**Background**
Makers of steel frames, racks and pipework need a floor-standing, six-axis robot arm for gas metal arc welding. It works through crowded fixtures and round pipes, where a snagged torch cable stops the cell. The controller cabinet and welding source stand beside it.

**Goals**
- Carry 12 kg, torch and seam sensor included, centred within 50 mm of the tool face and 50 mm of its axis.
- Reach at least 1,300 mm from the column axis to the wrist centre.
- Turn at least 150° each way about the column, and roll the torch at least 180° each way.
- With one axis moving at a time: 200°/s on the three main axes, 400°/s on forearm roll and wrist bend, 600°/s on torch roll.
- Return the wire tip to a point within 0.2 mm.
- Weld at 350 A, 60 % duty, with 1.2 mm wire from a spool carried on the robot.

**Constraints**
- 1,500 robots a year.
- Under 220 kg with welding gear and a full spool.
- Fixed base within 350 mm wide and 500 mm deep, before cable plugs.
- Pedestal: eight M12 threads on a 260 mm circle.
- Tool face: eight M4 on a 56 mm circle, 62 mm spigot, 4 mm pin. The torch hose is 24 mm thick. Spools follow ISO 544.
- Supply: 400 V three-phase, 1.5 kVA.
- Spatter, grinding dust and splashing water: body IP54, wrist IP67.
- A runaway main axis at full load, speed and reach must end at a mechanical stop. Stop parts may be renewed afterwards.
- The maker has machining, gear hobbing, sheet-metal, welding, moulding, painting and electronics assembly, with outside foundries, forges, extruders and catalogue suppliers. Gear teeth can't be ground.

# The design

**What the stretched arm asks of the shoulder**

I start with the links. The shoulder stands 155 mm ahead of the column axis, the lower arm is 614 mm long, and the wrist centre lies 640 mm forward of the elbow and 200 mm above it, so √(640² + 200²) = 670 mm away. Stretched out, that makes 155 + 614 + 670 = 1,439 mm.

The worst steady load is the arm held out level. With estimated masses in kg and levers in m, J2 holds 9.81 × (18 × 0.31 + 24 × 0.74 + 13 × 1.11 + 4 × 1.32 + 12 × 1.43 + 5 × 0.60) = about 620 N m. The terms are lower arm, elbow, forearm, wrist, payload and wire feeder. The same sum about the elbow gives J3 about 216 N m.

Speed limits the gearing. At 200°/s, a motor that may run at 6,000 rpm allows 180:1 at most. A 1 kW motor gives 3.2 N m, so at 80 % efficiency J2 would need 620 / (3.2 × 0.8) = 242:1, which is too slow. A 2 kW motor gives 6.4 N m and needs 121:1. I take a 129:1 cycloidal reducer: 660 N m rated, 230°/s at 4,950 rpm. J3 manages with 1 kW and 107.66:1; its reducer limits it to 245 N m.

These sums also choose the castings' metal. The bare lower arm weighs about 10 kg in aluminium. The same walls in iron would add some 16 kg and 49 N m, and use up J2's margin. So the castings above the base are all A356, ordered in the T6 state. The base doesn't move, and is grey iron.

**Keeping the torch hose inside**

A hose slung outside winds round the forearm as the torch rolls, and catches on fixtures. I lead it through the arm instead: a 50 mm passage in the J4 shaft, an open fork, and a hollow tool flange. The 24 mm hose has 13 mm to spare all round in the shaft. The feeder sits behind the elbow, in line with that shaft.

This decides the wrist drives. A motor on the J6 axis would block the passage. Concentric drive tubes from the elbow would take the room round the hose. So two 200 W motors lie across the forearm's hump, and belts run down both sides to 50:1 strain wave reducers in the fork's prongs. J5 has 20 and 24 teeth on its pulleys, 60:1 in all. J6 has equal pulleys, then a pair of 32-tooth mitre gears that turn the corner to the flange, 50:1 in all.

The payload's centre can lie √(150² + 50²) = 158 mm from the J5 axis, or 18.6 N m. J5 must also hold the torque that J6's mitre gears pass back to it: at worst 12 × 9.81 × (0.15 + 0.05) = 23.5 N m. With about 2 N m for the wrist itself, J5 needs 26 of its 28 N m. J4 can meet the same 18.6 N m and has 26, which leaves 7 for the wrist's and forearm's own imbalance, an estimated 6. J6 needs 12 × 9.81 × 0.05 = 5.9 N m and has 22.

J4's motor must stand beside its hollow shaft. A 50:1 strain wave unit and a 66 to 72 tooth spur pair give 54.5:1. Play here would swing a bent torch sideways, so the pinion is split. Eight 95 N springs at 39 mm radius press its second half against the wheel's back flanks: 8 × 95 × 0.039 × 72/66 = 32 N m, above the rated 26. The shaft runs in a crossed-roller bearing in front and a ball bearing 131 mm behind it.

The flange runs in two 65 × 85 mm ball bearings, 24.5 mm apart at their centres. The payload puts up to 118 × √(98.5² + 50²) / 24.5 = 532 N on the front one. Three selected shims set bearing preload and the position of each mitre gear.

**Turning 340° with a welding lead on board**

A J1 motor on the column axis would push all cables outside. At 200 mm radius, their loop would have to follow 1.05 m of travel over the required 300°, in the open among the fixtures. I use a hollow cycloidal reducer and put its 1 kW motor 88.5 mm behind the axis, in the turret, which also keeps the base small. Gears of 28 and 90 teeth with the 32.54:1 reducer make 104.6:1.

Harness and welding lead, 20 and 13 mm thick, rise through a steel tube with 43 mm acetal bushes. Each has 1,000 mm between its clamps, so ±170° twists it by 170° a metre. The lead carries 350 × √0.6 = 271 A rms in 70 mm², or 3.9 A/mm². Above the turret it runs outside the arm.

The harness for elbow and wrist passes through a cast tunnel in the lower arm. The wrist motors' leads wind round the J4 shaft's 57 mm waist inside a 112 mm barrel, then follow their own duct in the forearm. The spool rides on the turret, and a loose conduit takes wire to the feeder.

**Stopping a runaway**

At full reach and 260°/s, J1 carries about 890 J. A rigid stop would pass a very high force into the castings. I let a 24 mm pin of 42CrMo4 bend, which takes 1,730 N m. The turret's dog meets it 40 mm above its root and 148 mm from the axis, so a runaway motor's 800 N m adds 800 × 40 / 148 = 216 J for each radian of bend. The pin stops both in 890 / (1,730 − 216) = 0.59 rad, or 34°. J3 brings 190 J, and its motor can push with 3 × 3.2 × 107.66 × 0.8 = 827 N m. Its lug meets the pin 32 mm up and 96 mm out, which adds 276 J a radian. A 16 mm pin bends at 512 N m; it would go over by 46° and have little hold left on the lug. So J3 has an 18 mm pin, which takes 729 N m and stops it in 190 / (729 − 276) = 0.42 rad, or 24°. J2 would bring about 600 J; it has a hard urethane block for each end of its travel, with 18 mm of stroke and so a mean force of 33 kN. Here, too, the motor pushes on: its 1,960 N m peak over the same stroke, 124 mm from the joint, adds 1,960 × 18 / 124 = 285 J and makes the force 885 / 0.018 = 49 kN, while halting the arm's 600 J so short tilts J1's bearings with 600 × 124 / 18 = 4,130 N m, against the 3,528 they stand for a moment. A stop that gives way can hurt someone, so before release J2 must give up some travel for longer blocks with more stroke, and their lug and the arm's dog must be sized for the motor's push.

**Making 1,500 a year**

Base, turret, lower arm, elbow and forearm are cored sand castings, with 1 to 2° of draft on most walls and 3 mm of machining stock. Weldments would need many closed boxes and still have no smooth cable rooms. At its 110 × 75 mm section, with an 86 × 57 mm tunnel, the lower arm has a section modulus near 96 cm³. J2's full 1,960 N m peak would give about 20 MPa there.

The smaller wrist body, flange housing, side covers and gear cover repay metal moulds: gravity die castings, with 2° draft and 2 mm of stock. Steel plates and brackets are laser-cut, and folded where needed. Shafts are turned, with ground seats.

Since teeth can't be ground, a quench after cutting would leave its distortion in them. The spur gears are 42CrMo4 heat-treated as sold, and hobbed last. The mitre gears are milled in 450 HB wear steel. Motors, reducers, bearings, seals, belts, torch and feeder are bought.

The pedestal's M12 screws would lie under the robot's foot. A 20 mm steel plate takes them in counterbores, and the foot bolts to the plate with four M16.

**Building and opening it**

The J1 reducer goes into the turret, which is then bolted to the base from below. J2 and the lower arm follow. The elbow is built on a bench with its J4 shaft, because the wrist harness must pass the shaft's bare head. Then come the arm's harness, forearm, wrist, belts, J4 gear case and covers, and last the welding gear. Two M12 eyebolts lift the robot onto its plate.

The side covers expose the belts, and slotted motor plates tension them. The encoder cell has its own small cover on the connector plate. Wrist and arm harnesses part at plugs behind a cap on the elbow.

**Check against the brief**

- Payload: to be tested. On estimated masses J2 holds 620 of 660 N m before cables and hoses, and J4 about 25 of 26 before seal drag and the hose's twist; J5 needs 26 of 28. What these sums leave out must be added before release, and a stronger drive fitted where one runs over.
- Reach: met, 1,439 mm against 1,300.
- Travel: met, ±170° about the column and ±210° at the torch, where ±150° and ±180° are asked.
- Speed: met, one axis at a time: 260, 230, 260, 470, 470 and 700°/s, for 200 on the main axes, 400 on the next two and 600 on the last. Bending the wrist also turns J6, so the controller is set to slow combined moves and keep its motor within 6,000 rpm.
- Return within 0.2 mm: to be tested. Mitre backlash of up to 0.08 mm at 40 mm radius is 0.10 mm at the contact tip, 51 mm off axis. That is half the allowance; the other joints' lost motion at the tip is still to be worked out.
- Welding: torch and socket are rated for 350 and 400 A; heating at 60 % duty is to be tested.
- Mass: met by estimate, 180 kg, or about 192 kg with a full spool, under the 220 allowed.
- Base: met, 306 mm wide and 446 mm deep, within 350 × 500.
- Pedestal and tool face: met, with the given sizes: eight M12 screws on a 260 mm circle, and eight M4 threads on 56 mm with a 62 mm spigot and a 4 mm pin.
- Spool: met. The hub suits the standard 50.5 mm bore, and a full-size 300 mm spool clears the bracket's shelf by about 70 mm.
- Supply: 400 V met; 1.5 kVA is to be tested over a weld cycle, since the motors' ratings add up to 4.6 kW. First the cycle's draw must be worked out, and the controller's power limit set to keep within the supply.
- IP54 and IP67: to be tested. The forearm's left cover has a port for a leak test.
- Stops: not yet met. The pins of J1 and J3 take their motors' push, but J2's blocks are sized without it, and crash tests are still due.
- Crowded fixtures: not yet met. The torch hose runs inside the arm, but the seam sensor's cable doesn't.
- Volume: the processes suit 1,500 a year; capacity is to be confirmed.

Four weak spots remain. J2's peak would load J1's bearings with an estimated 2,310 N m, against 1,764 in running and 3,528 for a moment, so the controller is set to hold J2 under 1,490 in programmed moves. The spur teeth have little reserve at peak torque: their flanks bear 700 MPa, and the steel lasts under 770. Their life must be worked out and proved on a rig before release, and the gears widened if it falls short. A bent stop pin means a repair. And the seam sensor's cable, the welding lead, the wire conduit and, at shoulder and elbow, the harness still hang in loops outside the arm, where they can catch. The room that lead, conduit and harness sweep must be worked out, and fixtures kept out of it. The sensor's cable follows the torch in among the fixtures, where a catch stops the cell, so before release it must go inside, beside the hose, with a way out through the side of a taller torch adapter, and its twist and wear there be tested. The model doesn't have this change or J2's new stops yet: it still shows J2's blocks sized without the motor's push, and the sensor's cable outside the arm.

design.py (build123d, millimetres) builds the pieces and their assembly, and ends with product, the parts list, where each made piece names the folder of its shop programs. Its other words: bodies: what moves as one, the first standing still; joins: how the copies of a body hold; joints: a tree, each at 0 in the pose drawn; couples: gears, screws, belts and cables; cables: drawn only; order: each copy with the way it comes from, and how far; show: about six seconds of the product at work; stands: false if it is held, hung or bolted down; mounted: what a wall, door or bench holds; yearly: how many are made in a year; spec: the ratings, loads, sizes and flows of such a product; drives: what moves each axis; tools: tool points with their payload; harnesses: wires and cables with their ends, holds and runs, cut to length. Part 1 of 5:

FILE: design.py
"""Six-axis hollow-wrist arc welding robot with torch, seam sensor, wire feeder and reel.

Each link is drawn about its own joint with the arm at zero: x forward, y to the robot's left, z up.
Round pieces and bought units are drawn about z. Outlines are lists of circles (u, v, radius).
"""
import math
from bisect import bisect
from functools import cache
from itertools import accumulate
from types import SimpleNamespace as Sizes
from typing import NamedTuple

from build123d import *


WAYS = {"+X": (1, 0, 0), "-X": (-1, 0, 0), "+Y": (0, 1, 0), "-Y": (0, -1, 0), "+Z": (0, 0, 1), "-Z": (0, 0, -1)}


def site(way, x=0, y=0, z=0):
    """A face at x, y, z that looks the given way."""
    return Plane((x, y, z), x_dir=(0, 1, 0) if "X" in way else (1, 0, 0), z_dir=WAYS[way]).location


def polar(radius, angle, u=0, v=0):
    return u + radius * math.cos(math.radians(angle)), v + radius * math.sin(math.radians(angle))


def oblong(u0, u1, v0, v1, r):
    return [(u1 - r, v0 + r, r), (u1 - r, v1 - r, r), (u0 + r, v1 - r, r), (u0 + r, v0 + r, r)]


def square(side, r):
    return oblong(-side / 2, side / 2, -side / 2, side / 2, r)


def bolt_circle(place, d, count, start=None):
    """Evenly spaced places on a face; the first lies half a step from its x axis."""
    start = 180 / count if start is None else start
    return [place * Pos(*polar(d / 2, start + 360 * k / count)) for k in range(count)]


def bolt_grid(place, long, wide=0):
    return [place * Pos(u, v) for u in sorted({-long / 2, long / 2}) for v in sorted({-wide / 2, wide / 2})]


def lifted(places, height):
    return [place * Pos(0, 0, height) for place in places]


def aimed(place, other):
    """The place, turned about its z until its x points at the other."""
    return Plane(place.position, x_dir=other.position - place.position, z_dir=Plane(place).z_dir).location


class Bolts(NamedTuple):
    """Socket cap screws whose heads bear at places, and that clamp the thickness grip."""
    size: int
    length: int
    grip: float
    places: list

    def on(self, *seats):
        return self._replace(places=[seat * place for seat in seats for place in self.places])

    def from_behind(self):
        return self._replace(places=[place * Pos(0, 0, -self.grip) * Rot(180, 0, 0) for place in self.places])

    def under_washers(self):
        thick = WASHER[self.size][2]
        return self._replace(grip=self.grip - thick, places=lifted(self.places, -thick))


# ---------------------------------------------------------------- axes
SHOULDER_X, SHOULDER_Z = 155, 450
ARM_LENGTH = 614
ELBOW_RISE = 200
WRIST_X = 640
FLANGE_X = 100
PASSAGE = 50
POSE = {"J1": 0, "J2": -26, "J3": -35, "J4": 0, "J5": -90, "J6": 0}
RANGE = {"J1": (-170, 170), "J2": (-90, 155), "J3": (-85, 140), "J4": (-150, 150), "J5": (-135, 90), "J6": (-210, 210)}
OVERTRAVEL = 1.5  # from the end of a range to its stop

# ---------------------------------------------------------------- shop standards
DRAFT, DIE_DRAFT = 1.5, 2
STOCK, DIE_STOCK = 3, 2
ON_FLOOR = (Align.CENTER, Align.CENTER, Align.MIN)
LEAD_IN = 0.5
EDGE_BREAK = 0.3  # on cut edges that a hand meets: small pieces are tumbled, large ones deburred on the mill; it is not drawn
GASKET_T, GASKET_GAP = 1, 0.8  # as cut and as squeezed
BEND_RADIUS = 1.5  # thicknesses
SPIGOT_PLAY, RUNNING_PLAY, LOOSE_PLAY, PRESS = 0.03, 0.06, 0.16, 0.02
PITCH = {3: 0.5, 4: 0.7, 5: 0.8, 6: 1, 8: 1.25, 10: 1.5, 12: 1.75, 16: 2}
CLEAR = {3: 3.4, 4: 4.5, 5: 5.5, 6: 6.6, 8: 9, 10: 11, 12: 13.5, 16: 18}
SINK = {3: 6.5, 4: 8, 5: 10, 6: 11, 8: 15, 10: 18, 12: 20, 16: 32}
SCREW_HEAD = {3: (5.5, 2.5), 4: (7, 3), 5: (8.5, 4), 6: (10, 5), 8: (13, 6), 10: (16, 8), 12: (18, 10), 16: (24, 14)}  # ISO 4762: head, key
WASHER = {3: (3.2, 7, 0.5), 8: (8.4, 16, 1.6), 10: (10.5, 20, 2)}  # ISO 7089, 300 HV: bore, outside, thickness
TOOTHED_WASHER = {4: (4.3, 8, 0.5), 8: (8.4, 15, 0.8)}  # DIN 6797
DOWEL_D, DOWEL_LENGTH = 4, 12
# A round dowel or a spigot places a piece, and a diamond pin clocks it. The pin's two lands stand across the line between them,
# so that their distance may differ by 0.06 either way from one piece to the other.
# Its shank is ground oversize, so that it neither turns nor walks in a warm reamed hole.
DIAMOND = Sizes(tight=1.5 * PRESS, play=SPIGOT_PLAY, land=0.25, flank=30)  # the land as a share of the diameter
EYEBOLT = Sizes(size=12, depth=21, collar=32)  # DIN 580 M12, 340 kg; the sling takes one on the turret and one on the elbow
HOME_MARK, MARK_DEPTH = oblong(-3, 9, -2.5, 2.5, 2.1), 4  # a slot on each side of a joint; a 5 mm gauge key enters both at zero
HOME_PIN_D, HOME_PIN_Z = 6, 124  # J2 is at zero when a gauge pin passes through the zero block into the lower arm

# ---------------------------------------------------------------- servo motors: flange face at z = 0, shaft toward +z
MOTOR_130 = Sizes(frame=130, spigot=110, shaft=22, reach=45, key=6, stator=100, brake=45, encoder=35, sockets=(23, 12), ring=95,
                  bolts=Bolts(8, 25, 12, bolt_circle(site("-Z", z=-12), 145, 4)))
MOTOR_100 = Sizes(frame=100, spigot=95, shaft=19, reach=40, key=6, stator=82, brake=35, encoder=28, sockets=(17, 12), ring=80,
                  bolts=Bolts(6, 20, 10, bolt_circle(site("-Z", z=-10), 115, 4)))
MOTOR_60 = Sizes(frame=60, spigot=50, shaft=11, reach=30, key=4, stator=50, brake=28, encoder=20, sockets=None, ring=None,
                 bolts=Bolts(4, 10, 6, bolt_circle(site("-Z", z=-6), 70, 4)))
MOTOR_SPIGOT, MOTOR_SEAT, SHAFT_SHOULDER = 3, 3.1, 4
KEYWAY_DEPTH = {4: 1.8, 6: 2.8}  # DIN 6885
RING_CORD, RING_GROOVE = 2, (2.8, 1.5)  # squeezes an O-ring by 25 %, and is filled to 75 %
CASE_RING_Z = -8  # the O-ring on a reducer's pilot

# ---------------------------------------------------------------- reducers: mounting face of the case at z = 0, output toward +z; pairs are diameter, length
RV_J1 = Sizes(flange=(222, 24), pilot=(182, 14), neck=(182, 42), carrier=(160, 50), bore=58, cranks=116, spur=44, spur_z=(-23, -16), ring=105,
              case_bolts=Bolts(10, 40, 24, bolt_circle(site("+Z", z=24), 204, 8)),
              out_bolts=Bolts(10, 30, 16, bolt_circle(site("+Z", z=66), 126, 9)))
RV_J2 = Sizes(flange=(189, 20), pilot=(160, 22), neck=(159, 30), carrier=(140, 38), bore=26, cranks=72, spur=54, spur_z=(-31, -24), ring=85,
              case_bolts=Bolts(8, 35, 20, bolt_circle(site("+Z", z=20), 174, 16)),
              out_bolts=Bolts(10, 35, 22, bolt_circle(site("+Z", z=60), 106, 12)))
RV_J3 = Sizes(flange=(133, 18), pilot=(113, 18), neck=(112, 27), carrier=(96, 34), bore=20, cranks=54, spur=40, spur_z=(-26, -20), ring=53,
              case_bolts=Bolts(5, 30, 18, bolt_circle(site("+Z", z=18), 123, 16)),
              out_bolts=Bolts(8, 35, 21.6, bolt_circle(site("+Z", z=55.6), 72, 9)))
WAVE = Sizes(flange=(100, 5), pilot=(86, 7), shoulder=(70, 8.5), output=(65, 20.5), lid=(60, 7), cup=52, hub=18, stub=24,
             case_bolts=Bolts(3, 12, 5, bolt_circle(site("-Z", z=-5), 93, 8)))
THIN_BEARING = Sizes(bore=65, outside=85, width=10)  # 6813
BEARING_SEAT = THIN_BEARING.outside - PRESS  # the middle of 85 M7
SLIM_BEARING = Sizes(bore=70, outside=85, width=7)  # 6714, where a shaft seal shares the bore
CHEEK_SEAL, PLATE_SEAL = (70, 85, 6), (70, 80, 5)  # they close the gear rooms of J6 and J4 behind those bearings
ROLL_BEARING = Sizes(bore=90, outside=106, width=8)  # crossed rollers
ROLL_JOURNAL, ROLL_SEAT = ROLL_BEARING.bore + PRESS / 2, ROLL_BEARING.outside - PRESS  # the middles of 90 k5 and 106 M7
NIP = 0.2  # the gap under clamp ring and retainer, so that both bear on the rings, which may be 0.12 narrower
GEAR_CIRCLE = 58
GEAR_BOLTS = Bolts(3, 12, 5, bolt_circle(site("+Z", z=5), GEAR_CIRCLE, 8))  # a gear on the end face of a 65 journal
GEAR_RIM = (70, 2)  # diameter and depth of the rim that centres it
OUTPUT_DOWELS = bolt_circle(site("+Z", z=WAVE.output[1]), 57, 2)  # in the output face of a strain wave unit

# ---------------------------------------------------------------- gears and belts
MODULE, BACKLASH = 1.5, 0.04  # off each gear of a pair
J1_TEETH, J4_TEETH = (28, 90), (66, 72)
# A shim for each mitre gear sets the pair to between 0.05 and 0.08, which is 0.1 at the wire's tip; run-out, cusps and the sleeve's fit use up 0.025.
MITRE = Sizes(module=2.5, teeth=32, face=8.5, bore=52.4, seat=44.5, backlash=0.03)
MITRE_HUB = (SLIM_BEARING.bore + PRESS / 2, 11.5)  # diameter and length on the driving gear
# Eight springs of 95 N turn the scissor gear against the wheel's back flanks: J4 has no play up to 32 N m, and is rated at 26.
SCISSOR = Sizes(face=5, hub=74, gap=0.1, pocket=7.6, travel=1)
SCISSOR_SPRING = Sizes(wire=1.2, outside=6, coils=7, free=17.5, fitted=14, count=8)
SCISSOR_SPRINGS = [Rot(0, 0, (k + 0.5) * 360 / SCISSOR_SPRING.count) * Pos(39, 0, -GEAR_RIM[1] - SCISSOR.gap / 2) for k in range(SCISSOR_SPRING.count)]
SCISSOR_PIN, SCISSOR_PIN_D = 41, 3  # a fitter's pin keeps both sets of teeth in line until the wheel is in mesh
BELT = Sizes(pitch=5, width=9, back=1.7, groove=3.2, depth=2.16, flare=6, tip=0.48, pitch_line=0.57)  # HTD 5M; grooves to ISO 13050, H5M
PULLEY_TEETH, PULLEY_LENGTH, PULLEY_RIM = (20, 24), 15, 2
BELT_TEETH = {"J5": 126, "J6": 162}

# ---------------------------------------------------------------- base
FOOT, FOOT_HEIGHT = 300, 20  # four M16 on a 260 square, a dowel and a diamond pin
DRUM_D, DRUM_TOP, DRUM_BORE = 244, 149, 227
DECK_UNDER, DECK_TOP = 86, 105
BOX_X, BOX_HALF, BOX_TOP = -260, 100, 140
SADDLE_X, SADDLE_TOP = -168, 116  # between box and drum the top is lower, so that the stop pin can bend
BASE_WALL = 12
WELL_DRAINS = [site(way, 0, side * (DRUM_D / 2 + 2), DECK_TOP + 4) for way, side in (("+Y", 1), ("-Y", -1))]  # from the reducer's well to the outside
FOOT_DRAIN = site("-Z", 0, 130, 3)  # from the cable room to the outside
MOUNTING_PLATE, MOUNTING_T = 306, 20  # the pedestal's top plate
ANCHOR_BOLTS = Bolts(12, 30, 7.5, bolt_circle(site("+Z", z=7.5), 260, 8))  # the installer's, sunk under the robot's foot
FOOT_BOLTS = Bolts(16, 35, FOOT_HEIGHT - 2, bolt_grid(site("+Z", z=FOOT_HEIGHT - 2), 260, 260))
FOOT_DOWELS, FOOT_PIN = [site("-Z", 132, y) for y in (-100, 100)], Sizes(d=12, long=30, deep=18)
# At full reach, load and speed J1 brings 890 J. The stop pin bends under 1730 N m, which is 43 kN at the turret's dog; it takes that
# energy and the motor's push in 34 degrees of bend, while J1 runs on 10 degrees, and is then renewed.
STOP_PIN = Sizes(d=24, deep=44, high=61)
J1_STOP = site("+Z", -148, 0, SADDLE_TOP)
SUMP_D, SUMP_DEPTH = 96, 2  # under the J1 carrier, inside its O-ring; the old grease leaves from here
J1_OUTLET = site("+Y", 11, DRUM_D / 2 - 1, DECK_UNDER + 8)
SUMP_DRAIN = site("+Z", J1_OUTLET.position.X, 41, J1_OUTLET.position.Z - 4)
CLAMP_POST_D, CLAMP_POST_Z = 28, 35  # two posts under the deck hold harness and welding lead before they rise through J1
BASE_CLAMP, BASE_LEAD_CLAMP = site("-Z", -86, -13, CLAMP_POST_Z) * Rot(0, 0, 180), site("-Z", -86, 13, CLAMP_POST_Z)
WELD_SOCKET, WELD_SOCKET_SIZE = site("+Y", -202, BOX_HALF + 1, 40), Sizes(flange=44, hole=26, deep=24, high=30)
WELD_SOCKET_BOLTS = Bolts(4, 12, 5, bolt_grid(site("+Z", z=5), 34, 34))
PANEL = site("-X", BOX_X, 0, 70) * Rot(0, 0, 180)  # connector plate: x to the robot's right, y up
PANEL_SIZE, PANEL_WINDOW, PANEL_T = (186, 126), (158, 98), 5
PANEL_BOLTS = Bolts(5, 14, PANEL_T, bolt_grid(site("+Z", z=PANEL_T), 172, 112) + bolt_grid(site("+Z", z=PANEL_T), 0, 112))
POWER_SOCKET, PANEL_EARTH = Pos(56, 0, PANEL_T), site("-Z", 28, 8)
USER_SOCKET, AIR_PORT, ENCODER_SOCKET = (Pos(x, -28, PANEL_T) for x in (-58, -24, 10))
POWER_CUTOUT, ROUND_SOCKET_D, AIR_PORT_D = (35, 84), 20, 17  # for a heavy-duty housing of size 16B, an M23 socket and an M16 union
INSERT_DEPTH, AIR_DEPTH = 14, 22
EARTH_BOLT = Bolts(4, 6, 1.5, [site("+Z", z=1.5)])  # over a ring lug and a toothed washer
BOND_BOLT = EARTH_BOLT._replace(length=8)  # the same in a casting
BASE_BONDS = [site("-Z", *polar(88, angle), DECK_UNDER) for angle in (228, 243, 258)]
SITE_EARTH = site("+Z", -85, 132, FOOT_HEIGHT - 2)  # takes the site's own earth lead, 6 mm2 or more
SITE_EARTH_BOLT = Bolts(8, 10, TOOTHED_WASHER[8][2], [SITE_EARTH * Pos(0, 0, TOOTHED_WASHER[8][2])])
POWER_SOCKET_BOLTS = Bolts(4, 8, 4, bolt_grid(site("+Z", z=4), 32, 103))
USER_SOCKET_BOLTS = Bolts(3, 8, 3, bolt_grid(site("+Z", z=3), 20, 20))
BATTERY_HATCH, BATTERY_WINDOW, BATTERY_COVER = Pos(-28, 20), (68, 28), (78, 52)
BATTERY_LID, BATTERY_COVER_T = BATTERY_HATCH * Pos(0, 0, PANEL_T + GASKET_GAP), 3
BATTERY_COVER_BOLTS = Bolts(4, 8, BATTERY_COVER_T + GASKET_GAP, bolt_grid(site("+Z", z=BATTERY_COVER_T), 48, 40))
BOARD_SIZE, BOARD_HOLES, BOARD_T, STANDOFF = (96, 50), (88, 42), 1.6, 20
HOLDER_PEGS = [site("+Z", side * 23.2, side * 6, BOARD_T) for side in (-1, 1)]
BOARD = BATTERY_HATCH * site("-Z", z=-STANDOFF)
BOARD_BOLTS = Bolts(3, 8, BOARD_T, bolt_grid(site("+Z", z=BOARD_T), *BOARD_HOLES))
STANDOFF_BOLTS = Bolts(3, 10, PANEL_T, bolt_grid(BATTERY_HATCH * Pos(0, 0, PANEL_T), *BOARD_HOLES))

# ---------------------------------------------------------------- turret
TURRET_Z = 152
TURRET_DECK = 222
CHEEK_Y, MOTOR_Y = -75, 5
HUB_D = 196
J1_CENTRES = MODULE * sum(J1_TEETH) / 2
J1_REDUCER = site("-Z", z=TURRET_Z)
J1_MOTOR = site("-Z", -J1_CENTRES, 0, TURRET_DECK) * Rot(0, 0, -90)
J2_REDUCER = site("-Y", SHOULDER_X, CHEEK_Y, SHOULDER_Z)
J2_MOTOR = site("-Y", SHOULDER_X, MOTOR_Y, SHOULDER_Z) * Rot(0, 0, 180)
# rows: z, x from, x to, y from, y to, fullness left, fullness right
TURRET_ROWS = [(156, -100, 114, -70, 96, 2, 2.6), (200, -108, 146, -73, 122, 2.1, 5), (260, -112, 182, -74, 144, 2.2, 8),
               (330, -112, 222, -74, 156, 2.3, 10), (400, -100, 246, -74, 156, 2.3, 10), (450, -80, 250, -73, 154, 2.3, 10),
               (490, -60, 238, -72, 152, 2.3, 10)]
BOWL_ROWS = [(225, -90, 146, -61, 116, 2.1, 5), (260, -100, 169, -62, 133, 2.2, 7), (330, -101, 210, -62, 146, 2.3, 8),
             (400, -90, 232, -62, 146, 2.3, 8), (448, -72, 236, -62, 144, 2.3, 8)]
TURRET_DRUM = [(0, 145), (DRUM_D - 2, 145), (282, 258, -36), (190, 280), (0, 284)]
TURRET_DOME_ROOM = [(0, 226), (244, 226, -6), (248, 250, -10), (180, 264), (0, 264)]
MOTOR_BAY = [(52, 426, 46), (300, 318, 20), (300, 600, 20), (26.5, 600, 20)]  # y, z
CHEEK_BACK = [(-200, 272, 20), (-46, 368, 85), (58, 520, 20), (-200, 520, 20)]  # x, z
CHEEK_WEB, CHEEK_WEB_Y = oblong(-28, 260, 200, 470, 10), -50  # inside the cheek: it carries hub and stop lug down to the deck
REEL_PAD, REEL_Y = oblong(-32, 62, 186, 256, 12), 160
REEL_T = 8
REEL_BOLTS = Bolts(8, 20, REEL_T, bolt_grid(site("+Y", 15, REEL_Y + REEL_T, 221), 60, 40))
ZERO_BLOCK = site("+Z", SHOULDER_X, -56, SHOULDER_Z + 95)
ZERO_BLOCK_SIZE = (40, 18, 38)
ZERO_BOLTS = Bolts(4, 10, 3, bolt_grid(site("+Z", z=3), 20))
J1_DOG = [(158, -6, 4), (158, 6, 4), (142, 24, -14), (104, 40, 4), (104, -40, 4), (142, -24, -14)]  # x, y; it meets the stop pin
J1_DOG_Z = (154, 206)
# At full reach, load and speed J2 brings 510 J, and its fall 90 more. A dog on the lower arm presses one of two urethane blocks
# against a lug of the turret; they are so hard that the arm comes to rest above the turret's dome, but they are sized without the motor's push. Bearings and radii are about the joint.
J2_DOG = Sizes(bearing=105, half_angle=9, radius=124, y=-78)
STOP_BLOCK = Sizes(long=70, wide=50, thick=30, stroke=18, y=-76, bolts=Bolts(6, 20, 8, bolt_grid(site("+Z", 10, 0, 8), 0, 26)))
J3_STOP_PIN = Sizes(d=18, deep=44, high=44)  # like that of J1, it bends in a crash and is then renewed
J3_STOP = (96, 276)  # radius and bearing, on the lower arm
LUG_D, LUG_TAIL = 28, 24  # its lug runs out behind in a buttress of so many degrees
J3_LUG_Y = -74  # both lugs end short of the skirt, so that they meet the pin near its tip
TURRET_EYE = site("+Z", SHOULDER_X, -13, SHOULDER_Z + 102)
TURRET_CLAMP = site("+Z", 12, -78, 275) * Rot(0, 0, -65)  # so far forward that the harness is clear of the lower arm on its rear buffer
BOWL_CLAMP = site("+Z", 76, 52, TURRET_DECK) * Rot(0, 0, -60)  # ends the length of harness that J1 twists
STAND, STAND_T = site("+Z", 0, 45, TURRET_DECK) * Rot(0, 0, 180), 4  # holds the guide ring over the cable tube
STAND_FOOT, STAND_LEG = [(-34, 0), (-34, -26), (10, -26), (10, 0)], [(10, 0), (19, 222), (-19, 222), (-34, 0)]
STAND_BOLTS = Bolts(5, 14, STAND_T, bolt_grid(site("+Z", -12, -16, STAND_T), 24))
STAND_Y = STAND.position.Y - BEND_RADIUS * STAND_T
GUIDE_RING = Sizes(bore=40, outside=58, high=16, z=444)  # keeps harness and welding lead on the axis of J1, and lets them turn
GUIDE_RING_BOLTS = Bolts(5, 12, STAND_T, bolt_grid(site("+Y", 0, STAND_Y, GUIDE_RING.z), 20))
BUNDLE_D, LEAD_D, SENSOR_LEAD_D, WELD_LEAD_D = 20, 8, 9.5, 13
CLAMP_BOLT = Bolts(6, 12, 3, [site("+Z", y=-24, z=3)])
PAD_BACK, CLAMP_SPACER = -164, 40  # the rear of the J1 motor's pad, where the welding lead is clamped on a spacer
PAD_CLAMP = site("+Z", -174, -44, TURRET_DECK + CLAMP_SPACER) * Rot(0, 0, 105)
PAD_CLAMP_BOLT = CLAMP_BOLT._replace(length=55, grip=CLAMP_BOLT.grip + CLAMP_SPACER)

# ---------------------------------------------------------------- lower arm
ARM_PARTING, SPRUE_STUB = -121, 29  # the sprue stands on the upper boss
ARM_ENDS, ARM_BOSSES = (90, 82), (156, 124)
# rows: z, x from, x to, y from, y to, fullness inner side, fullness outer side
ARM_ROWS = [(60, -104, 74, -164, -111, 10, 8), (130, -124, 40, -175, -110, 10, 7), (210, -139, -4, -183, -109, 10, 6),
            (300, -144, -28, -184, -107, 10, 6), (390, -135, -25, -180, -105, 10, 6), (470, -117, 2, -174, -103, 10, 6),
            (540, -99, 50, -163, -102, 10, 7), (580, -89, 74, -157, -102, 10, 8)]
ARM_FOOT_ROW, ARM_HEAD_ROW = (-157, -112, 10, 8), (-154, -102, 10, 8)
TUNNEL_ROWS = [(168, -84, -42, -166, -124, 3, 3), (200, -104, -36, -171, -120, 4, 3), (240, -128, -30, -174, -118, 5, 4),
               (300, -132, -40, -175, -116, 5, 4), (390, -123, -37, -171, -114, 5, 4), (440, -112, -26, -168, -113, 5, 4),
               (478, -92, -26, -164, -113, 4, 3), (508, -73, -31, -158, -115, 3, 3)]
ARM_FOOT_POCKET, ARM_FOOT_FLOOR = [(0, 0, 68), (-64, 168, 30), (-150, 132, 20), (-150, 55, 20), (-85, 16, -14)], -135
ARM_HEAD_POCKET, ARM_HEAD_FLOOR = [(0, ARM_LENGTH, 58), (-52, 505, 29)], -125
CORE_HOLES, CORE_HOLE_D = [(-82, 265), (-68, 430)], 50
ARM_FOOT = site("+Y", y=-110)
ARM_HEAD = site("+Y", 0, -100, ARM_LENGTH)
ARM_TAPS = [site("+Y", x, -107, z) for x, z in ((-52, 300), (-62, 306), (-54, 326), (-52, 344), (-112, 296), (-114, 314), (-104, 332), (-114, 346),
                                                (-47, 232), (-124, 328))]
ARM_SEAMS, ARM_SEAM = [site("-Y", -77, -181.5, 229), site("-Y", -66, -174, 452) * Rot(0, 0, -12)], oblong(-54, 54, -2.5, 2.5, 2.1)
ARM_ZEROS = [site("+Y", -88, -113, 135) * Rot(0, 0, 75), site("+Y", -80, -106, 505) * Rot(0, 0, 105)]
ARM_BOND = site("-Y", -96, ARM_FOOT_FLOOR + 2, 122)
ARM_CLAMPS = [site("-Y", -62, ARM_FOOT_FLOOR + 2, 135) * Rot(0, 0, 90), site("-Y", -38, ARM_HEAD_FLOOR + 2, 535) * Rot(0, 0, 65)]

# ---------------------------------------------------------------- elbow
J3_REDUCER = site("-Y", y=-69)
J3_MOTOR = site("-Y", y=MOTOR_Y) * Rot(0, 0, 130)
ELBOW_HUB_D, SKIRT_Y = 160, -96
BARREL_D, BARREL_BORE, BARREL_BACK, BARREL_FRONT = 134, 112, 94, 223
# rows: z, x from, x to, y from, y to, fullness left, fullness right
STRUT_ROWS = [(-64, -6, 36, -48, 7, 3, 3), (-30, -40, 86, -52, 32, 3.5, 3.5), (30, -40, 140, -52, 42, 4, 4), (80, 24, 180, -52, 44, 4, 4),
              (115, 86, 202, -52, 44, 4, 4), (150, 102, 216, -50, 42, 4, 4), (180, 104, 214, -48, 40, 4, 4)]
STRUT_ROOM = [(104, 40, 14), (167, 110, 14), (128, 134, 18), (114, 78, 24)]
MOTOR_BOX = Sizes(front=220, low=112, high=284, out=-188, over=45, corner=50, crown=68, edge=44, wall=10)
ELBOW_CAP = site("+Y", 114, 46, 78)
ELBOW_CAP_D, ELBOW_PORT_D = 64, 38
ELBOW_CAP_BOLTS = Bolts(4, 10, 3, bolt_circle(site("+Z", z=3), 52, 4, 15))
ELBOW_PORT = site("-Y", 114, -54, 78)
J3_PORT, SMALL_PORT_D = site("-X", 76, 18, 88), 20
FEEDER_PAD = site("+Z", -26, -19, 92)
FEEDER_T = 6
FEEDER_FOOT_BOLTS = Bolts(6, 16, FEEDER_T, bolt_grid(site("+Z", z=FEEDER_T), 24, 16))
ELBOW_CLAMP = site("-Z", 118, -135, 117) * Rot(0, 0, 90)
ELBOW_BOND = site("-X", 124, -40, 257)
ELBOW_EYE = site("+Z", 140, 0, 300)
ELBOW_RECESS = [(150, 116, 5), (170, 136, 5), (124, 136, 5)]  # x, z
BOX_SCREWS = Bolts(6, 8, 0, [site("+X", 214, -135, 192), site("+X", 210, -135, 235)])  # they shut two threads for the user's fittings
J4_CENTRES, J4_BEARING_ANGLE = MODULE * sum(J4_TEETH) / 2, 190
J4_OFFSET = polar(J4_CENTRES, J4_BEARING_ANGLE, 0, ELBOW_RISE)  # y, z
J4_REDUCER = site("-X", BARREL_BACK, *J4_OFFSET)
J4_FRONT = site("+X", BARREL_FRONT, 0, ELBOW_RISE)
RETAINER_T = 12
RETAINER_BOLTS = Bolts(4, 16, 7.5 + NIP, bolt_circle(site("+Z", z=7.5), 121, 8))
GEAR_PLATE_X = 82
GEAR_PLATE = [(0, ELBOW_RISE, BARREL_D / 2), (1, 240, 44), (-144, 236, 44), (-144, 160, 44), (1, 156, 44)]  # y, z
GEAR_PLATE_BOLTS = Bolts(4, 16, 7, [site("-X", GEAR_PLATE_X + 5, y, z) for y, z in
                                    ((61.5, 204), (8, 278), (-106, 276), (-171.5, 263.5), (-183, 198), (-171.5, 132.5), (-48, 118), (28.5, 128.5))])
GEAR_COVER_X, GEAR_COVER_WALL = 53, 5
GEAR_COVER = [(0, ELBOW_RISE, BARREL_D / 2), (*J4_OFFSET, 63)]
GEAR_COVER_BOLTS = Bolts(4, 20, 12, [site("-X", GEAR_PLATE_X - 12, *polar(62, a, 0, ELBOW_RISE)) for a in (-85, -20, 35, 100)]
                         + [site("-X", GEAR_PLATE_X - 12, *polar(58, a, *J4_OFFSET)) for a in (95, 160, 220, 280)])
GEAR_PLATE_DOWELS = [site("-X", BARREL_BACK, y, z) for y, z in ((-22, 278), (-120, 120))]  # round dowel, diamond pin
GEAR_COVER_DOWELS = [site("-X", GEAR_PLATE_X, *point) for point in (polar(62, 68, 0, ELBOW_RISE), polar(58, 190, *J4_OFFSET))]  # likewise

# ---------------------------------------------------------------- forearm
ROOT_X = 237
FORK_GAP, FORK_HALF, COVER_HALF = 58, 74, 94
CROTCH_X, MOUTH_X, THROAT_D = 442, 290, 80
COVER_WALL, RIM = 4, 10.6
FOREARM_SIDE = [(262, 4, 20), (440, -164, -170), (WRIST_X, 0, 63), (440, -148, 270), (262, 100, 20)]  # x, z
# rows: x, z from, z to, y from, y to, fullness right, fullness left
ROOT_ROWS = [(246, -65, 65, -65, 65, 2, 2), (270, -64, 66, -66, 66, 2, 2), (330, -48, 66, -66, 66, 2.3, 2.3), (400, -12, 66, -65, 65, 3, 3),
             (440, 20, 66, -62, 62, 3, 3)]
ROOT_BOLTS = Bolts(5, 20, 10, [site("+X", ROOT_X + 13, *polar(34, a)) for a in range(126, 420, 36)])
ROOT_WAY, ROOT_WAY_D = 36, 12  # for the wrist motors' leads
LEAD_BUSH = Sizes(bore=8.5, outside=12.3, head=14.4, high=9, long=47)  # lines that way through shaft and forearm
PRONG_FLOOR, MOTOR_FLOOR, WRIST_MOTOR_Z = 65, 58, 78
MOTOR_PLATE, MOTOR_PLATE_T = (92, 58), 4
MOTOR_PLATE_BOLTS = Bolts(4, 12, MOTOR_PLATE_T, bolt_grid(site("+Z", z=MOTOR_PLATE_T), 80, 46))
# The wrist motors' leads lie in a cast duct, walled off from the torch hose; x, z
DUCT_RIB = [(247, 26, 4), (262, 26, 4), (284, -14, -40), (366, 36, 10), (384, 46, 4), (247, 46, 4)]
DUCT, DUCT_HALF, DUCT_WALL = [(268, 33, 3), (352, 42, 12), (361, 52, 3), (268, 52, 3)], 8, 5
PRONG_SCREWS = Bolts(4, 6, 0, [site("+Z", 515, y, 107) for y in (-63, 63)])  # they shut two threads for the user's fittings
COVER_SCREW_Y = 80
COVER_PLUG = Bolts(4, 5, 0, [site("+Y", WRIST_X + 38, COVER_HALF, 8)])  # it shuts the thread at which the wrist is tested for leaks
COVER_SCREWS = [(250, -6), (325, -8), (400, 4), (480, 6), (565, -30), (655, -56), (697, 0), (660, 54), (575, 85), (490, 112), (410, 116), (330, 115), (250, 110)]

# ---------------------------------------------------------------- wrist
WRIST_HALF, SLOT_HALF, CHEEK_R = 56.5, 27, 50
WRIST_BACK, WRIST_FACE, WRIST_WALL = 26, 83.5, 4.5
WRIST_HEIGHT, NOSE_X = 136, 92
SHIM_T = 0.5  # the middle one of five grades, from 0.4 to 0.6
SLEEVE_D = 95
NOSE_BOLTS = Bolts(5, 12, 3.5, bolt_grid(site("+Z", z=WRIST_FACE + 3.5), 72, 96))
NOSE_PIN, NOSE_PIN_DEPTH = aimed(site("+Z", 18, 58, WRIST_FACE), site("+Z", z=WRIST_FACE)), 7.5  # a diamond pin clocks the flange housing
WRIST_TAPS = [site(way, x, side * WRIST_HALF, 44) for way, side in (("+Y", 1), ("-Y", -1)) for x in (56, 68)]  # for the user's fittings
WRIST_BOLTS = Bolts(3, 16, 9, bolt_circle(site("+Y", y=9 - MITRE.seat), GEAR_CIRCLE, 8)[1:-1])
J5_SEAT = site("-Y", y=-MITRE.seat)
J5_PIN = aimed(site("+Y", y=-PRONG_FLOOR) * OUTPUT_DOWELS[0] * Rot(180, 0, 0), J5_SEAT)  # a diamond pin in the cheek clocks the reducer's output
CHEEK_COVER, CHEEK_COVER_T = site("-Y", y=SLOT_HALF - GASKET_GAP), 3
CHEEK_COVER_EDGE, CHEEK_WINDOW = oblong(-38, 23, -39, 39, 14), oblong(-17, 9, -17, 17, 8)
CHEEK_COVER_BOLTS = Bolts(3, 8, WRIST_WALL + GASKET_GAP, [site("-Z", *point, -WRIST_WALL - GASKET_GAP) for point in  # one on each side of every driver hole
                                                          ((17, 15), *(polar(GEAR_CIRCLE / 2, angle) for angle in range(90, 271, 45)), (17, -15))])
GUIDE_D, GUIDE_NOSE, GUIDE_END = 56, 52, 63
GUIDE_SEAL = Sizes(cord=2.62, groove=56.8, wide=3, x=58.5)  # an X-ring in the flange, which runs on the guide
J4_HEAD_D = 95

# ---------------------------------------------------------------- small fittings
TUBE_D, TUBE_SEAL = 55, (55, 70, 8)
TUBE_BORE, TUBE_TOP = 49, TURRET_DECK + 5
TUBE_BUSH = Sizes(bore=43, head=58, high=10, long=14)
TUBE_BOLTS = Bolts(5, 12, 4, bolt_circle(site("-Z", z=DECK_UNDER - 4), 70, 4))
CLAMP_FOOT = oblong(-10, 10, -33, 14, 6.5)
ZERO_BLOCK_BOLTS = Bolts(4, 50, ZERO_BLOCK_SIZE[2] + 3, lifted(ZERO_BOLTS.places, ZERO_BLOCK_SIZE[2]))
J2_ON_ARM, J3_ON_ARM = site("-Y", y=CHEEK_Y), Pos(0, 0, ARM_LENGTH) * J3_REDUCER
J1_GREASE = site("+Z", -24, 72, TURRET_DECK)
J2_GREASE = site("+Z", SHOULDER_X - 30, -32, SHOULDER_Z + 89)
J3_GREASE = site("-Z", 0, -28, -78)
J4_GREASE = [site("-X", 48, *polar(36, angle, *J4_OFFSET)) for angle in (90, 270)]
J6_GREASE = [site("-Z", 41, y, -60) for y in (-22, 22)]
ARM_GREASE = [site("-Y", 0, ARM_FOOT_FLOOR + 2), site("-Y", 0, ARM_HEAD_FLOOR + 2, ARM_LENGTH)]
ZERO_PLATE, ZERO_SEAT = (34, 12), oblong(-20, 20, -8, 8, 5.5)
ELBOW_ZERO = site("-Z", 0, -50, -76)

# ---------------------------------------------------------------- shafts and wheels
J1_WHEEL_Z, J1_BEARING_Z = 183, 198
J1_WHEEL_BOLTS = Bolts(4, 12, 7, bolt_circle(site("+Z", z=7), 80, 6))
END_WASHER = (5.3, 24, 2.5)
J1_END_BOLT = Bolts(5, 16, 3, [site("+Z", z=MOTOR_100.reach + 3)])
J2_END_BOLT, J3_END_BOLT = Bolts(5, 25, 12, [site("+Z", z=MOTOR_130.reach + 12)]), Bolts(5, 25, 15, [site("+Z", z=MOTOR_100.reach + 15)])
J4_SHAFT_END, J4_JOURNAL_END, J4_BEARING_X, J4_WAIST = 80, 96, 213, 57
J4_SHOULDER_X = J4_BEARING_X + NIP
J4_COLLAR_D, J4_END_FLOAT = 74, 0.5  # a collar on the wheel backs the rear bearing's inner ring and keeps the bearing in its seat
CLAMP_RING_T = 4
CLAMP_RING = site("-Z", z=J4_BEARING_X)
CLAMP_RING_BOLTS = Bolts(3, 10, CLAMP_RING_T + NIP, bolt_circle(site("+Z", z=CLAMP_RING_T), 81, 8))
ADAPTER_T = 8
J4_CASE_BOLTS = Bolts(3, 20, WAVE.flange[1] + ADAPTER_T, lifted(WAVE.case_bolts.places, ADAPTER_T))
J4_MOTOR = Pos(0, 0, -J4_CASE_BOLTS.grip) * Rot(0, 0, 90)
J4_MOTOR_BOLTS = MOTOR_60.bolts._replace(length=12)
J4_SEAL, WRIST_SEAL = (J4_HEAD_D, 110, 8), (70, 85, 8)
GEAR_COVER_BOSS = site("-X", 48, 0, ELBOW_RISE)
ELBOW_SOCKET, ELBOW_AIR = site("-X", GEAR_PLATE_X, -148, 248), site("-X", GEAR_PLATE_X, -104, 260)
TIE_MOUNT = site("+X", 116, 0, ELBOW_RISE) * Rot(0, 0, 320) * site("-Z", 46)
TIE_MOUNT_BOLT = Bolts(3, 8, 2, [site("+Z", z=2)])
PULLEY_Y, SET_SCREW_Z = 73, 8
NOSE = oblong(-WRIST_HALF, WRIST_HALF, -WRIST_HEIGHT / 2, WRIST_HEIGHT / 2, 26)
FLANGE_BEARINGS, FLANGE_SEAL_X = (MITRE.seat + GEAR_RIM[1], 71), 83

# ---------------------------------------------------------------- welding gear
TOOL_SPIGOT, TOOL_CIRCLE = 62, 56  # the robot's tool face: eight M4 and a 4 mm pin round the passage
TOOL_BOLTS = Bolts(4, 14, 7, bolt_circle(site("+Z", z=FLANGE_X + 7), TOOL_CIRCLE, 8))
TOOL_PIN = bolt_circle(site("+Z", z=FLANGE_X), TOOL_CIRCLE, 1, 45)
TORCH_ADAPTER_D, TORCH_Z, TORCH_SPIGOT = 78, 112, 42
TORCH_BOLTS = Bolts(4, 16, 8, bolt_circle(site("+Z", z=TORCH_Z + 8), 68, 4, 0))
TORCH_SHANK_D, TORCH_SHANK = 26, (250, 335)
NECK_D, NECK_RADIUS, NECK_ANGLE, NECK_REACH = 16, 40, 25, 112
SENSOR_CLAMP_Z, SENSOR_CLAMP = (267, 318), Sizes(wide=52, high=26, thick=10, screws=38, gap=2)
SENSOR_PLATE, SENSOR_PLATE_T = site("-X", -SENSOR_CLAMP.high, 0, 292), 8
SENSOR_CLAMP_BOLTS = Bolts(5, 60, 2 * SENSOR_CLAMP.high, [place for z in SENSOR_CLAMP_Z for place in
                                                          bolt_grid(site("+X", SENSOR_CLAMP.high, 0, z + SENSOR_CLAMP.thick / 2), SENSOR_CLAMP.screws)])
SENSOR_BOLTS = Bolts(4, 14, SENSOR_PLATE_T, [site("+X", -SENSOR_CLAMP.high, 0, z) for z in (256, 300)])
SENSOR_X, SENSOR_Z, SENSOR_HALF = (-112, -46), (226, 316), 15
FEEDER_BRACKET = site("+Z", 0, -43, FEEDER_PAD.position.Z) * Rot(0, 0, 180)
FEEDER_FOOT = [(2, 0), (2, -41), (50, -41), (50, 0)]
FEEDER_LEG = [(50, 0), (50, 10), (182, 10), (182, 32), (150, 44), (150, 95), (2, 95), (2, 0)]
FEEDER_Y = FEEDER_BRACKET.position.Y - BEND_RADIUS * FEEDER_T
FEEDER_BOLTS = Bolts(6, 16, FEEDER_T, bolt_grid(site("-Y", -78, FEEDER_Y - FEEDER_T, 176), 110, 28))
FEEDER_X = (-160, 0)
SENSOR_CLIP = site("+Z", 122, -76, 280) * Rot(0, 0, 180)
SUPPLY_CLAMP = site("-Y", -84, -175, 430) * Rot(0, 0, 90)
FEEDER_CLAMP = site("+Y", -171, FEEDER_Y, 127) * Rot(0, 0, 90)  # takes the welding lead's pull off its terminal
REEL_BRACKET = site("+Y", 0, REEL_Y, 655) * Rot(0, 0, 180)
REEL_PLATE = [(50, 0), (50, -25), (-12, -195), (-62, -395), (-62, -467), (32, -467), (135, -210), (205, -25), (205, 0)]
REEL_SHELF = [(205, 0), (205, 95), (120, 95), (50, 20), (50, 0)]
REEL_AXLE = site("+Y", -80, REEL_Y + REEL_T, 445)
REEL_AXLE_BOLT = Bolts(12, 25, REEL_T, [site("-Z", z=-REEL_T)])
SPOOL = Sizes(d=280, bore=50.5, wide=103, start=48)  # ISO 544 bore
WIRE_GUIDE = site("+Z", -180, 215, REEL_BRACKET.position.Z + (BEND_RADIUS + 1) * REEL_T)
WIRE_GUIDE_STUD = 15  # M12
WIRE_GUIDE_PATH = [(0, 0, 0), (-14, -2, 80), (-56, -8, 160)]


# ================================================================ shapes
def spot(axis, u, v, h):
    """The point u, v across an axis, at height h along it."""
    return Vector({"X": (h, u, v), "Y": (u, h, v), "Z": (u, v, h)}[axis])


def lean(height, draft=DRAFT):
    return abs(height) * math.tan(math.radians(draft))


def outline(circles, axis="Z", h=0, inset=0):
    """Arcs and tangents anticlockwise round circles; a negative radius is a hollow bend."""
    circles = [(u, v, r - inset) for u, v, r in circles]
    pairs = list(zip(circles, circles[1:] + circles[:1]))
    normals = [math.degrees(math.atan2(b[1] - a[1], b[0] - a[0]) - math.acos((a[2] - b[2]) / math.dist(a[:2], b[:2]))) for a, b in pairs]
    edges = []
    for (a, b), before, after in zip(pairs, normals[-1:] + normals, normals):
        sweep = (after - before) % 360 - 360 * (a[2] < 0)
        arc = [spot(axis, *polar(a[2], before + sweep * t, *a[:2]), h) for t in (0, 0.5, 1)]
        edges += [Edge.make_three_point_arc(*arc), Edge.make_line(arc[2], spot(axis, *polar(b[2], after, *b[:2]), h))]
    return Wire(edges)


def slab(circles, axis, low, high, widest=0, rounds=(0, 0), draft=DRAFT, inset=0):
    """An outline drawn from low to high, with draft away from its widest level and rounded rims."""
    widest = min(max(widest, low), high)
    solid = Solid.make_loft([outline(circles, axis, h, inset + lean(h - widest, draft)) for h in sorted({low, widest, high})], ruled=True)
    for level, radius in zip((low, high), rounds):
        if radius:
            solid = solid.fillet(radius, solid.edges().filter_by_position(getattr(Axis, axis), level - 0.01, level + 0.01))
    return solid


def prism(circles, axis, low, high, inset=0):
    return Solid.extrude(Face(outline(circles, axis, low, inset)), spot(axis, 0, 0, high - low))


def half_path(corners):
    """The points of a half section through corners (diameter, z); a third size chamfers that corner."""
    points = [Vector(c[0] / 2, 0, c[1]) for c in corners]
    path = []
    for (_, _, *edge), here, before, after in zip(corners, points, points[-1:] + points, points[1:] + points[:1]):
        path += [here + (other - here).normalized() * edge[0] for other in (before, after)] if edge and edge[0] > 0 else [here]
    return path


def half_section(corners):
    """The face of a half section; a negative third size rounds that corner."""
    face = Face(Wire.make_polygon(half_path(corners)))
    for d, z, *edge in corners:
        if edge and edge[0] < 0:
            face = face.fillet_2d(-edge[0], [face.vertices().sort_by_distance((d / 2, 0, z))[0]])
    return face


def spun(corners, place=Location()):
    return Solid.revolve(half_section(corners), 360, Axis.Z).moved(place)


def sleeve(outside, low, high, bore=0, place=Location()):
    return spun([(bore, low), (outside, low), (outside, high), (bore, high)], place)


def peg(place, d, height, edge=0):
    """A drafted round boss or core print that stands on a face."""
    return spun([(0, 0), (d, 0), (d - 2 * lean(height), height, -edge), (0, height)], place)


def cross_section(x, y0, y1, z0, z1, above, below, mid):
    """An outline across x, widest at height mid; above and below say how full each half is (2 an ellipse, 10 nearly square)."""
    y, half, edges = (y0 + y1) / 2, (y1 - y0) / 2, []
    for high, power in ((z1 - mid, above), (z0 - mid, below)):
        inward = lean(high, DIE_DRAFT)
        turns = [k * math.pi / 400 for k in range(401)]
        rise = [abs(math.sin(t)) ** (2 / power) if 0 < k < 400 else 0 for k, t in enumerate(turns)]
        fine = [Vector(x, y + (half - inward * r) * math.copysign(abs(math.cos(t)) ** (2 / power), math.cos(t)), mid + high * r) for t, r in zip(turns, rise)]
        run = [0, *accumulate((b - a).length for a, b in zip(fine, fine[1:]))]
        marks = [(bisect(run, s := run[-1] * k / 18) - 1, s) for k in range(1, 18)]
        points = [fine[0], *(fine[i] + (fine[i + 1] - fine[i]) * ((s - run[i]) / (run[i + 1] - run[i])) for i, s in marks), fine[-1]]
        ways = [Vector(0, -inward, way * high).normalized() * (run[-1] / 18) for way in (1, -1)]
        edges.append(Edge.make_spline(points, ways, parameters=list(range(19)), scale=False))
    return Wire(edges)


def evenly(rows, count):
    """Rows at even steps, on curves that pass through the given ones without overshoot."""
    steps = [math.hypot(b[0] - a[0], max(abs(v - u) for u, v in zip(a[1:5], b[1:5]))) for a, b in zip(rows, rows[1:])]
    rates = [[(v - u) / h for u, v in zip(a, b)] for a, b, h in zip(rows, rows[1:], steps)]
    slopes = [rates[0], *([2 * p * q / (p + q) if p * q > 0 else 0 for p, q in zip(a, b)] for a, b in zip(rates, rates[1:])), rates[-1]]
    out = []
    for i in range(count):
        s, k = i * sum(steps) / (count - 1), 0
        while k < len(steps) - 1 and s > steps[k]:
            s, k = s - steps[k], k + 1
        t, h = s / steps[k], steps[k]
        out.append([(1 + 2 * t) * (1 - t) ** 2 * a + t * (1 - t) ** 2 * h * p + t * t * (3 - 2 * t) * b + t * t * (t - 1) * h * q
                    for a, b, p, q in zip(rows[k], rows[k + 1], slopes[k], slopes[k + 1])])
    return out


def flowing(rows, plane, mid=0, count=14):
    """A smooth solid along the plane's x through rows of sections, parted at height mid."""
    return Solid.make_loft([plane * cross_section(*row, mid) for row in evenly(rows, count)])


def round_end(centre, radius, way, rest):
    """Rows that close a link in a half circle about its joint."""
    rim = [polar(radius, angle) for angle in (7, 16, 26, 38, 50, 63, 76, 90)]
    return [(centre + way * along, -across, across, *rest) for along, across in rim][::-way]


# ================================================================ machined features
FEATURES = []  # kind, name, places and sizes of each machined feature, in the order of building


def machined(kind, name, places, cutter, *sizes):
    places = places if isinstance(places, list) else [places]
    FEATURES.append((kind, name, places, sizes))
    add([cutter.moved(place) for place in places], mode=Mode.SUBTRACT)


def faced(name, place, field, height=STOCK + 1):
    """A flat face, open all round within its field."""
    machined("face", name, place, prism(field, "Z", 0, height), field, height)


def pocket(name, places, field, height):
    """A flat floor with upright walls."""
    machined("pocket", name, places, prism(field, "Z", 0, height), field, height)


def seat(name, places, *steps, above=0):
    """A stepped bore: (diameter, depth), and the tolerance of a step that fits, which has a lead-in."""
    corners, top = [(0, above)], above
    for d, depth, *fit in steps:
        corners += [(d + 2 * LEAD_IN, top), (d, top - LEAD_IN)] if fit and top <= 0 else [(d, top)]
        corners.append((d, top := -depth))
    machined("seat", name, places, spun(corners + [(0, top)]), steps, above)


def drilled(name, places, d, depth, above=0, kind="drill"):
    machined(kind, name, places, sleeve(d, -depth, above), d, depth, above)


def spotfaced(name, places, d, height):
    machined("sink", name, places, sleeve(d, 0, height), d, height)


def tap_holes(name, places, size, depth, through=False, above=0):
    """Threads at their major diameter; the drill of a blind one goes two pitches deeper."""
    core, deep = size - PITCH[size], depth + 2 * PITCH[size]
    end = [(0, -depth)] if through else [(core, -depth), (core, -deep), (0, -deep)]
    machined("tap", name, places, spun([(0, above), (size, above), (size, -depth), *end]), size, depth, through, above)


def tapped(name, bolts, through=None):
    """The threads that a set of screws goes into: blind, or through a wall of that thickness."""
    depth = through or bolts.length - bolts.grip + 2 * PITCH[bolts.size]
    tap_holes(name, lifted(bolts.places, -bolts.grip), bolts.size, depth, bool(through))


def cleared(name, bolts, sunk=0):
    """The holes that a set of screws passes, counterbored if the heads are sunk."""
    if sunk:
        spotfaced(name, bolts.places, SINK[bolts.size], sunk)
    drilled(name, bolts.places, CLEAR[bolts.size], bolts.grip)

def notched(name, bolts, rim, height):
    """The holes that a set of screws passes, their heads in notches that open toward the rim."""
    half = SINK[bolts.size] / 2 + 0.2
    places = [Plane(p.position, x_dir=rim.closest_points(p.position)[0] - p.position, z_dir=Plane(p).z_dir).location for p in bolts.places]
    pocket(name, places, oblong(-half, 2.5 * half, -half, half, half - 0.6), height)
    cleared(name, bolts)


def grease_port(place, height, wall):
    """Takes an M8 plug or grease nipple"""
    spotfaced("grease port", place, SINK[8], height)
    drilled("grease way", place, 8 - PITCH[8], wall)
    tap_holes("grease port", place, 8, 11)


def lead_way(place, depth, point):
    """A hole for the wrist motors' leads; it ends in the drill's point"""
    drilled("lead way", place, ROOT_WAY_D, depth)
    add(spun([(0, -point), (ROOT_WAY_D, -0.1), (ROOT_WAY_D, 0), (0, 0)], place * Pos(0, 0, -depth)), mode=Mode.SUBTRACT)


def washer_seats(name, bolts, height):
    """The holes that a set of screws passes, with a flat for the washer under each head."""
    spotfaced(name, bolts.under_washers().places, round(1.1 * WASHER[bolts.size][1]), height)
    cleared(name, bolts.under_washers())


def dowel_holes(name, places, depth=DOWEL_LENGTH / 2 + 0.5):
    drilled(name, places, DOWEL_D, depth, kind="ream")


def eyebolt_seat(place):
    spotfaced("eyebolt", place, EYEBOLT.collar, STOCK + 1)
    tap_holes("eyebolt", place, EYEBOLT.size, EYEBOLT.depth)


def home_mark(face, radius, bearing, depth=MARK_DEPTH):
    """A slot in a face that runs out over its rim."""
    pocket("home mark", face * Rot(0, 0, bearing) * Pos(radius, 0, -depth), HOME_MARK, depth + 1)


def turned(corners):
    FEATURES.append(("turn", "profile", [], (corners,)))
    revolve(half_section(corners), Axis.Z)


def waist(d, journal, low, high):
    """A length turned down between a journal and a shoulder; it begins with a ramp that the tool can follow."""
    corners = [(journal, low), (d, low + 1.5 * (journal - d)), (d, high), (journal, high)]
    FEATURES.append(("waist", "waist", [], corners))
    add(spun(corners), mode=Mode.SUBTRACT)


def spigot(name, place, d, height):
    """A round boss and the shoulder that it stands on."""
    machined("spigot", name, place, spun([(d, 0), (2 * d, 0), (2 * d, height + 1), (d - 2 - 2 * LEAD_IN, height + 1), (d, height - LEAD_IN)]), d, height)


def keyway(motor, low, high):
    reach = motor.shaft / 2 + KEYWAY_DEPTH[motor.key]
    FEATURES.append(("broach", "keyway", [], (motor.key, reach, low, high)))
    with Locations((0, 0, low)):
        Box(reach, motor.key, high - low, align=(Align.MIN, Align.CENTER, Align.MIN), mode=Mode.SUBTRACT)


def flank(module, teeth, backlash, dedendum=1.25):
    """An involute flank at 20 degrees from root to just over the tip: radius, and angle from the middle of the gap."""
    pitch = module * teeth / 2
    base = pitch * math.cos(math.radians(20))
    root, tip = pitch - dedendum * module, pitch + 1.1 * module

    def involute(radius):
        angle = math.acos(min(1, base / radius))
        return math.tan(angle) - angle

    half_gap = (math.pi * module / 2 + backlash) / 2 / pitch
    return [(r, math.degrees(half_gap + involute(r) - involute(pitch))) for r in (root + (tip - root) * k / 6 for k in range(7))]


def tooth_gap(side):
    """The outline of a gap from the points of one flank, mirrored in the XZ plane."""
    other = [Vector(p.X, -p.Y, p.Z) for p in side[::-1]]
    return Wire([Edge.make_spline(side), Edge.make_line(side[-1], other[0]), Edge.make_spline(other), Edge.make_line(other[-1], side[0])])


def hobbed(teeth, low, high):
    """Spur teeth, one of them on the x axis."""
    FEATURES.append(("hob", "teeth", [], (teeth, low, high)))
    gap = Solid.extrude(Face(tooth_gap([Vector(*polar(r, a), low) for r, a in flank(MODULE, teeth, BACKLASH)])), (0, 0, high - low))
    with PolarLocations(0, teeth, 180 / teeth):
        add(gap, mode=Mode.SUBTRACT)


def belt_groove(radius):
    """The circles of a groove on the x axis: a rounded tip, the root, and the other tip. The flanks between them flare."""
    root, foot = BELT.groove / 2, radius - BELT.depth + BELT.groove / 2
    aside = root + BELT.tip - polar(foot, BELT.flare)[1]
    u, v = polar(radius - BELT.tip, BELT.flare + math.degrees(math.asin(aside / (radius - BELT.tip))))
    return [(u, -v, BELT.tip), (foot, 0, -root), (u, v, BELT.tip)]


def belt_grooves(radius, teeth, low, high):
    """Grooves, tips and lands, all in one cut."""
    FEATURES.append(("grooves", "belt grooves", [site("+Z", z=low)], (radius, teeth, high - low)))
    circles = [(*polar(v, turn + 90, *polar(u, turn)), r) for turn in (360 * k / teeth for k in range(teeth)) for u, v, r in belt_groove(radius)]
    add(sleeve(2 * radius + 2, low, high).cut(prism(circles, "Z", low, high)), mode=Mode.SUBTRACT)


def tip_d(teeth):
    return MODULE * (teeth + 2)


def leaf(points, radius=8):
    """One leg of a bent plate, with its bend on y = 0 and its free corners rounded."""
    face = Face(Wire.make_polygon(points))
    return face.fillet_2d(radius, [corner for corner in face.vertices() if abs(corner.Y) > 1])


def bent(base, leg, thickness):
    """A plate with one leg folded up by 90 degrees."""
    radius = BEND_RADIUS * thickness
    xs = [x for x, y in base if y == 0]
    extrude(leaf(base), thickness, dir=(0, 0, 1))
    edge = Face(Wire.make_polygon([(min(xs), 0, 0), (max(xs), 0, 0), (max(xs), 0, thickness), (min(xs), 0, thickness)]))
    add(Solid.revolve(edge, 90, Axis((0, 0, radius + thickness), (1, 0, 0))))
    extrude(leaf(leg).moved(Pos(0, radius, radius + thickness) * Rot(90, 0, 0)), thickness, dir=(0, 1, 0))


# ================================================================ base
CLAMP_POSTS = lifted(CLAMP_BOLT.on(BASE_CLAMP, BASE_LEAD_CLAMP).places, -CLAMP_BOLT.grip)
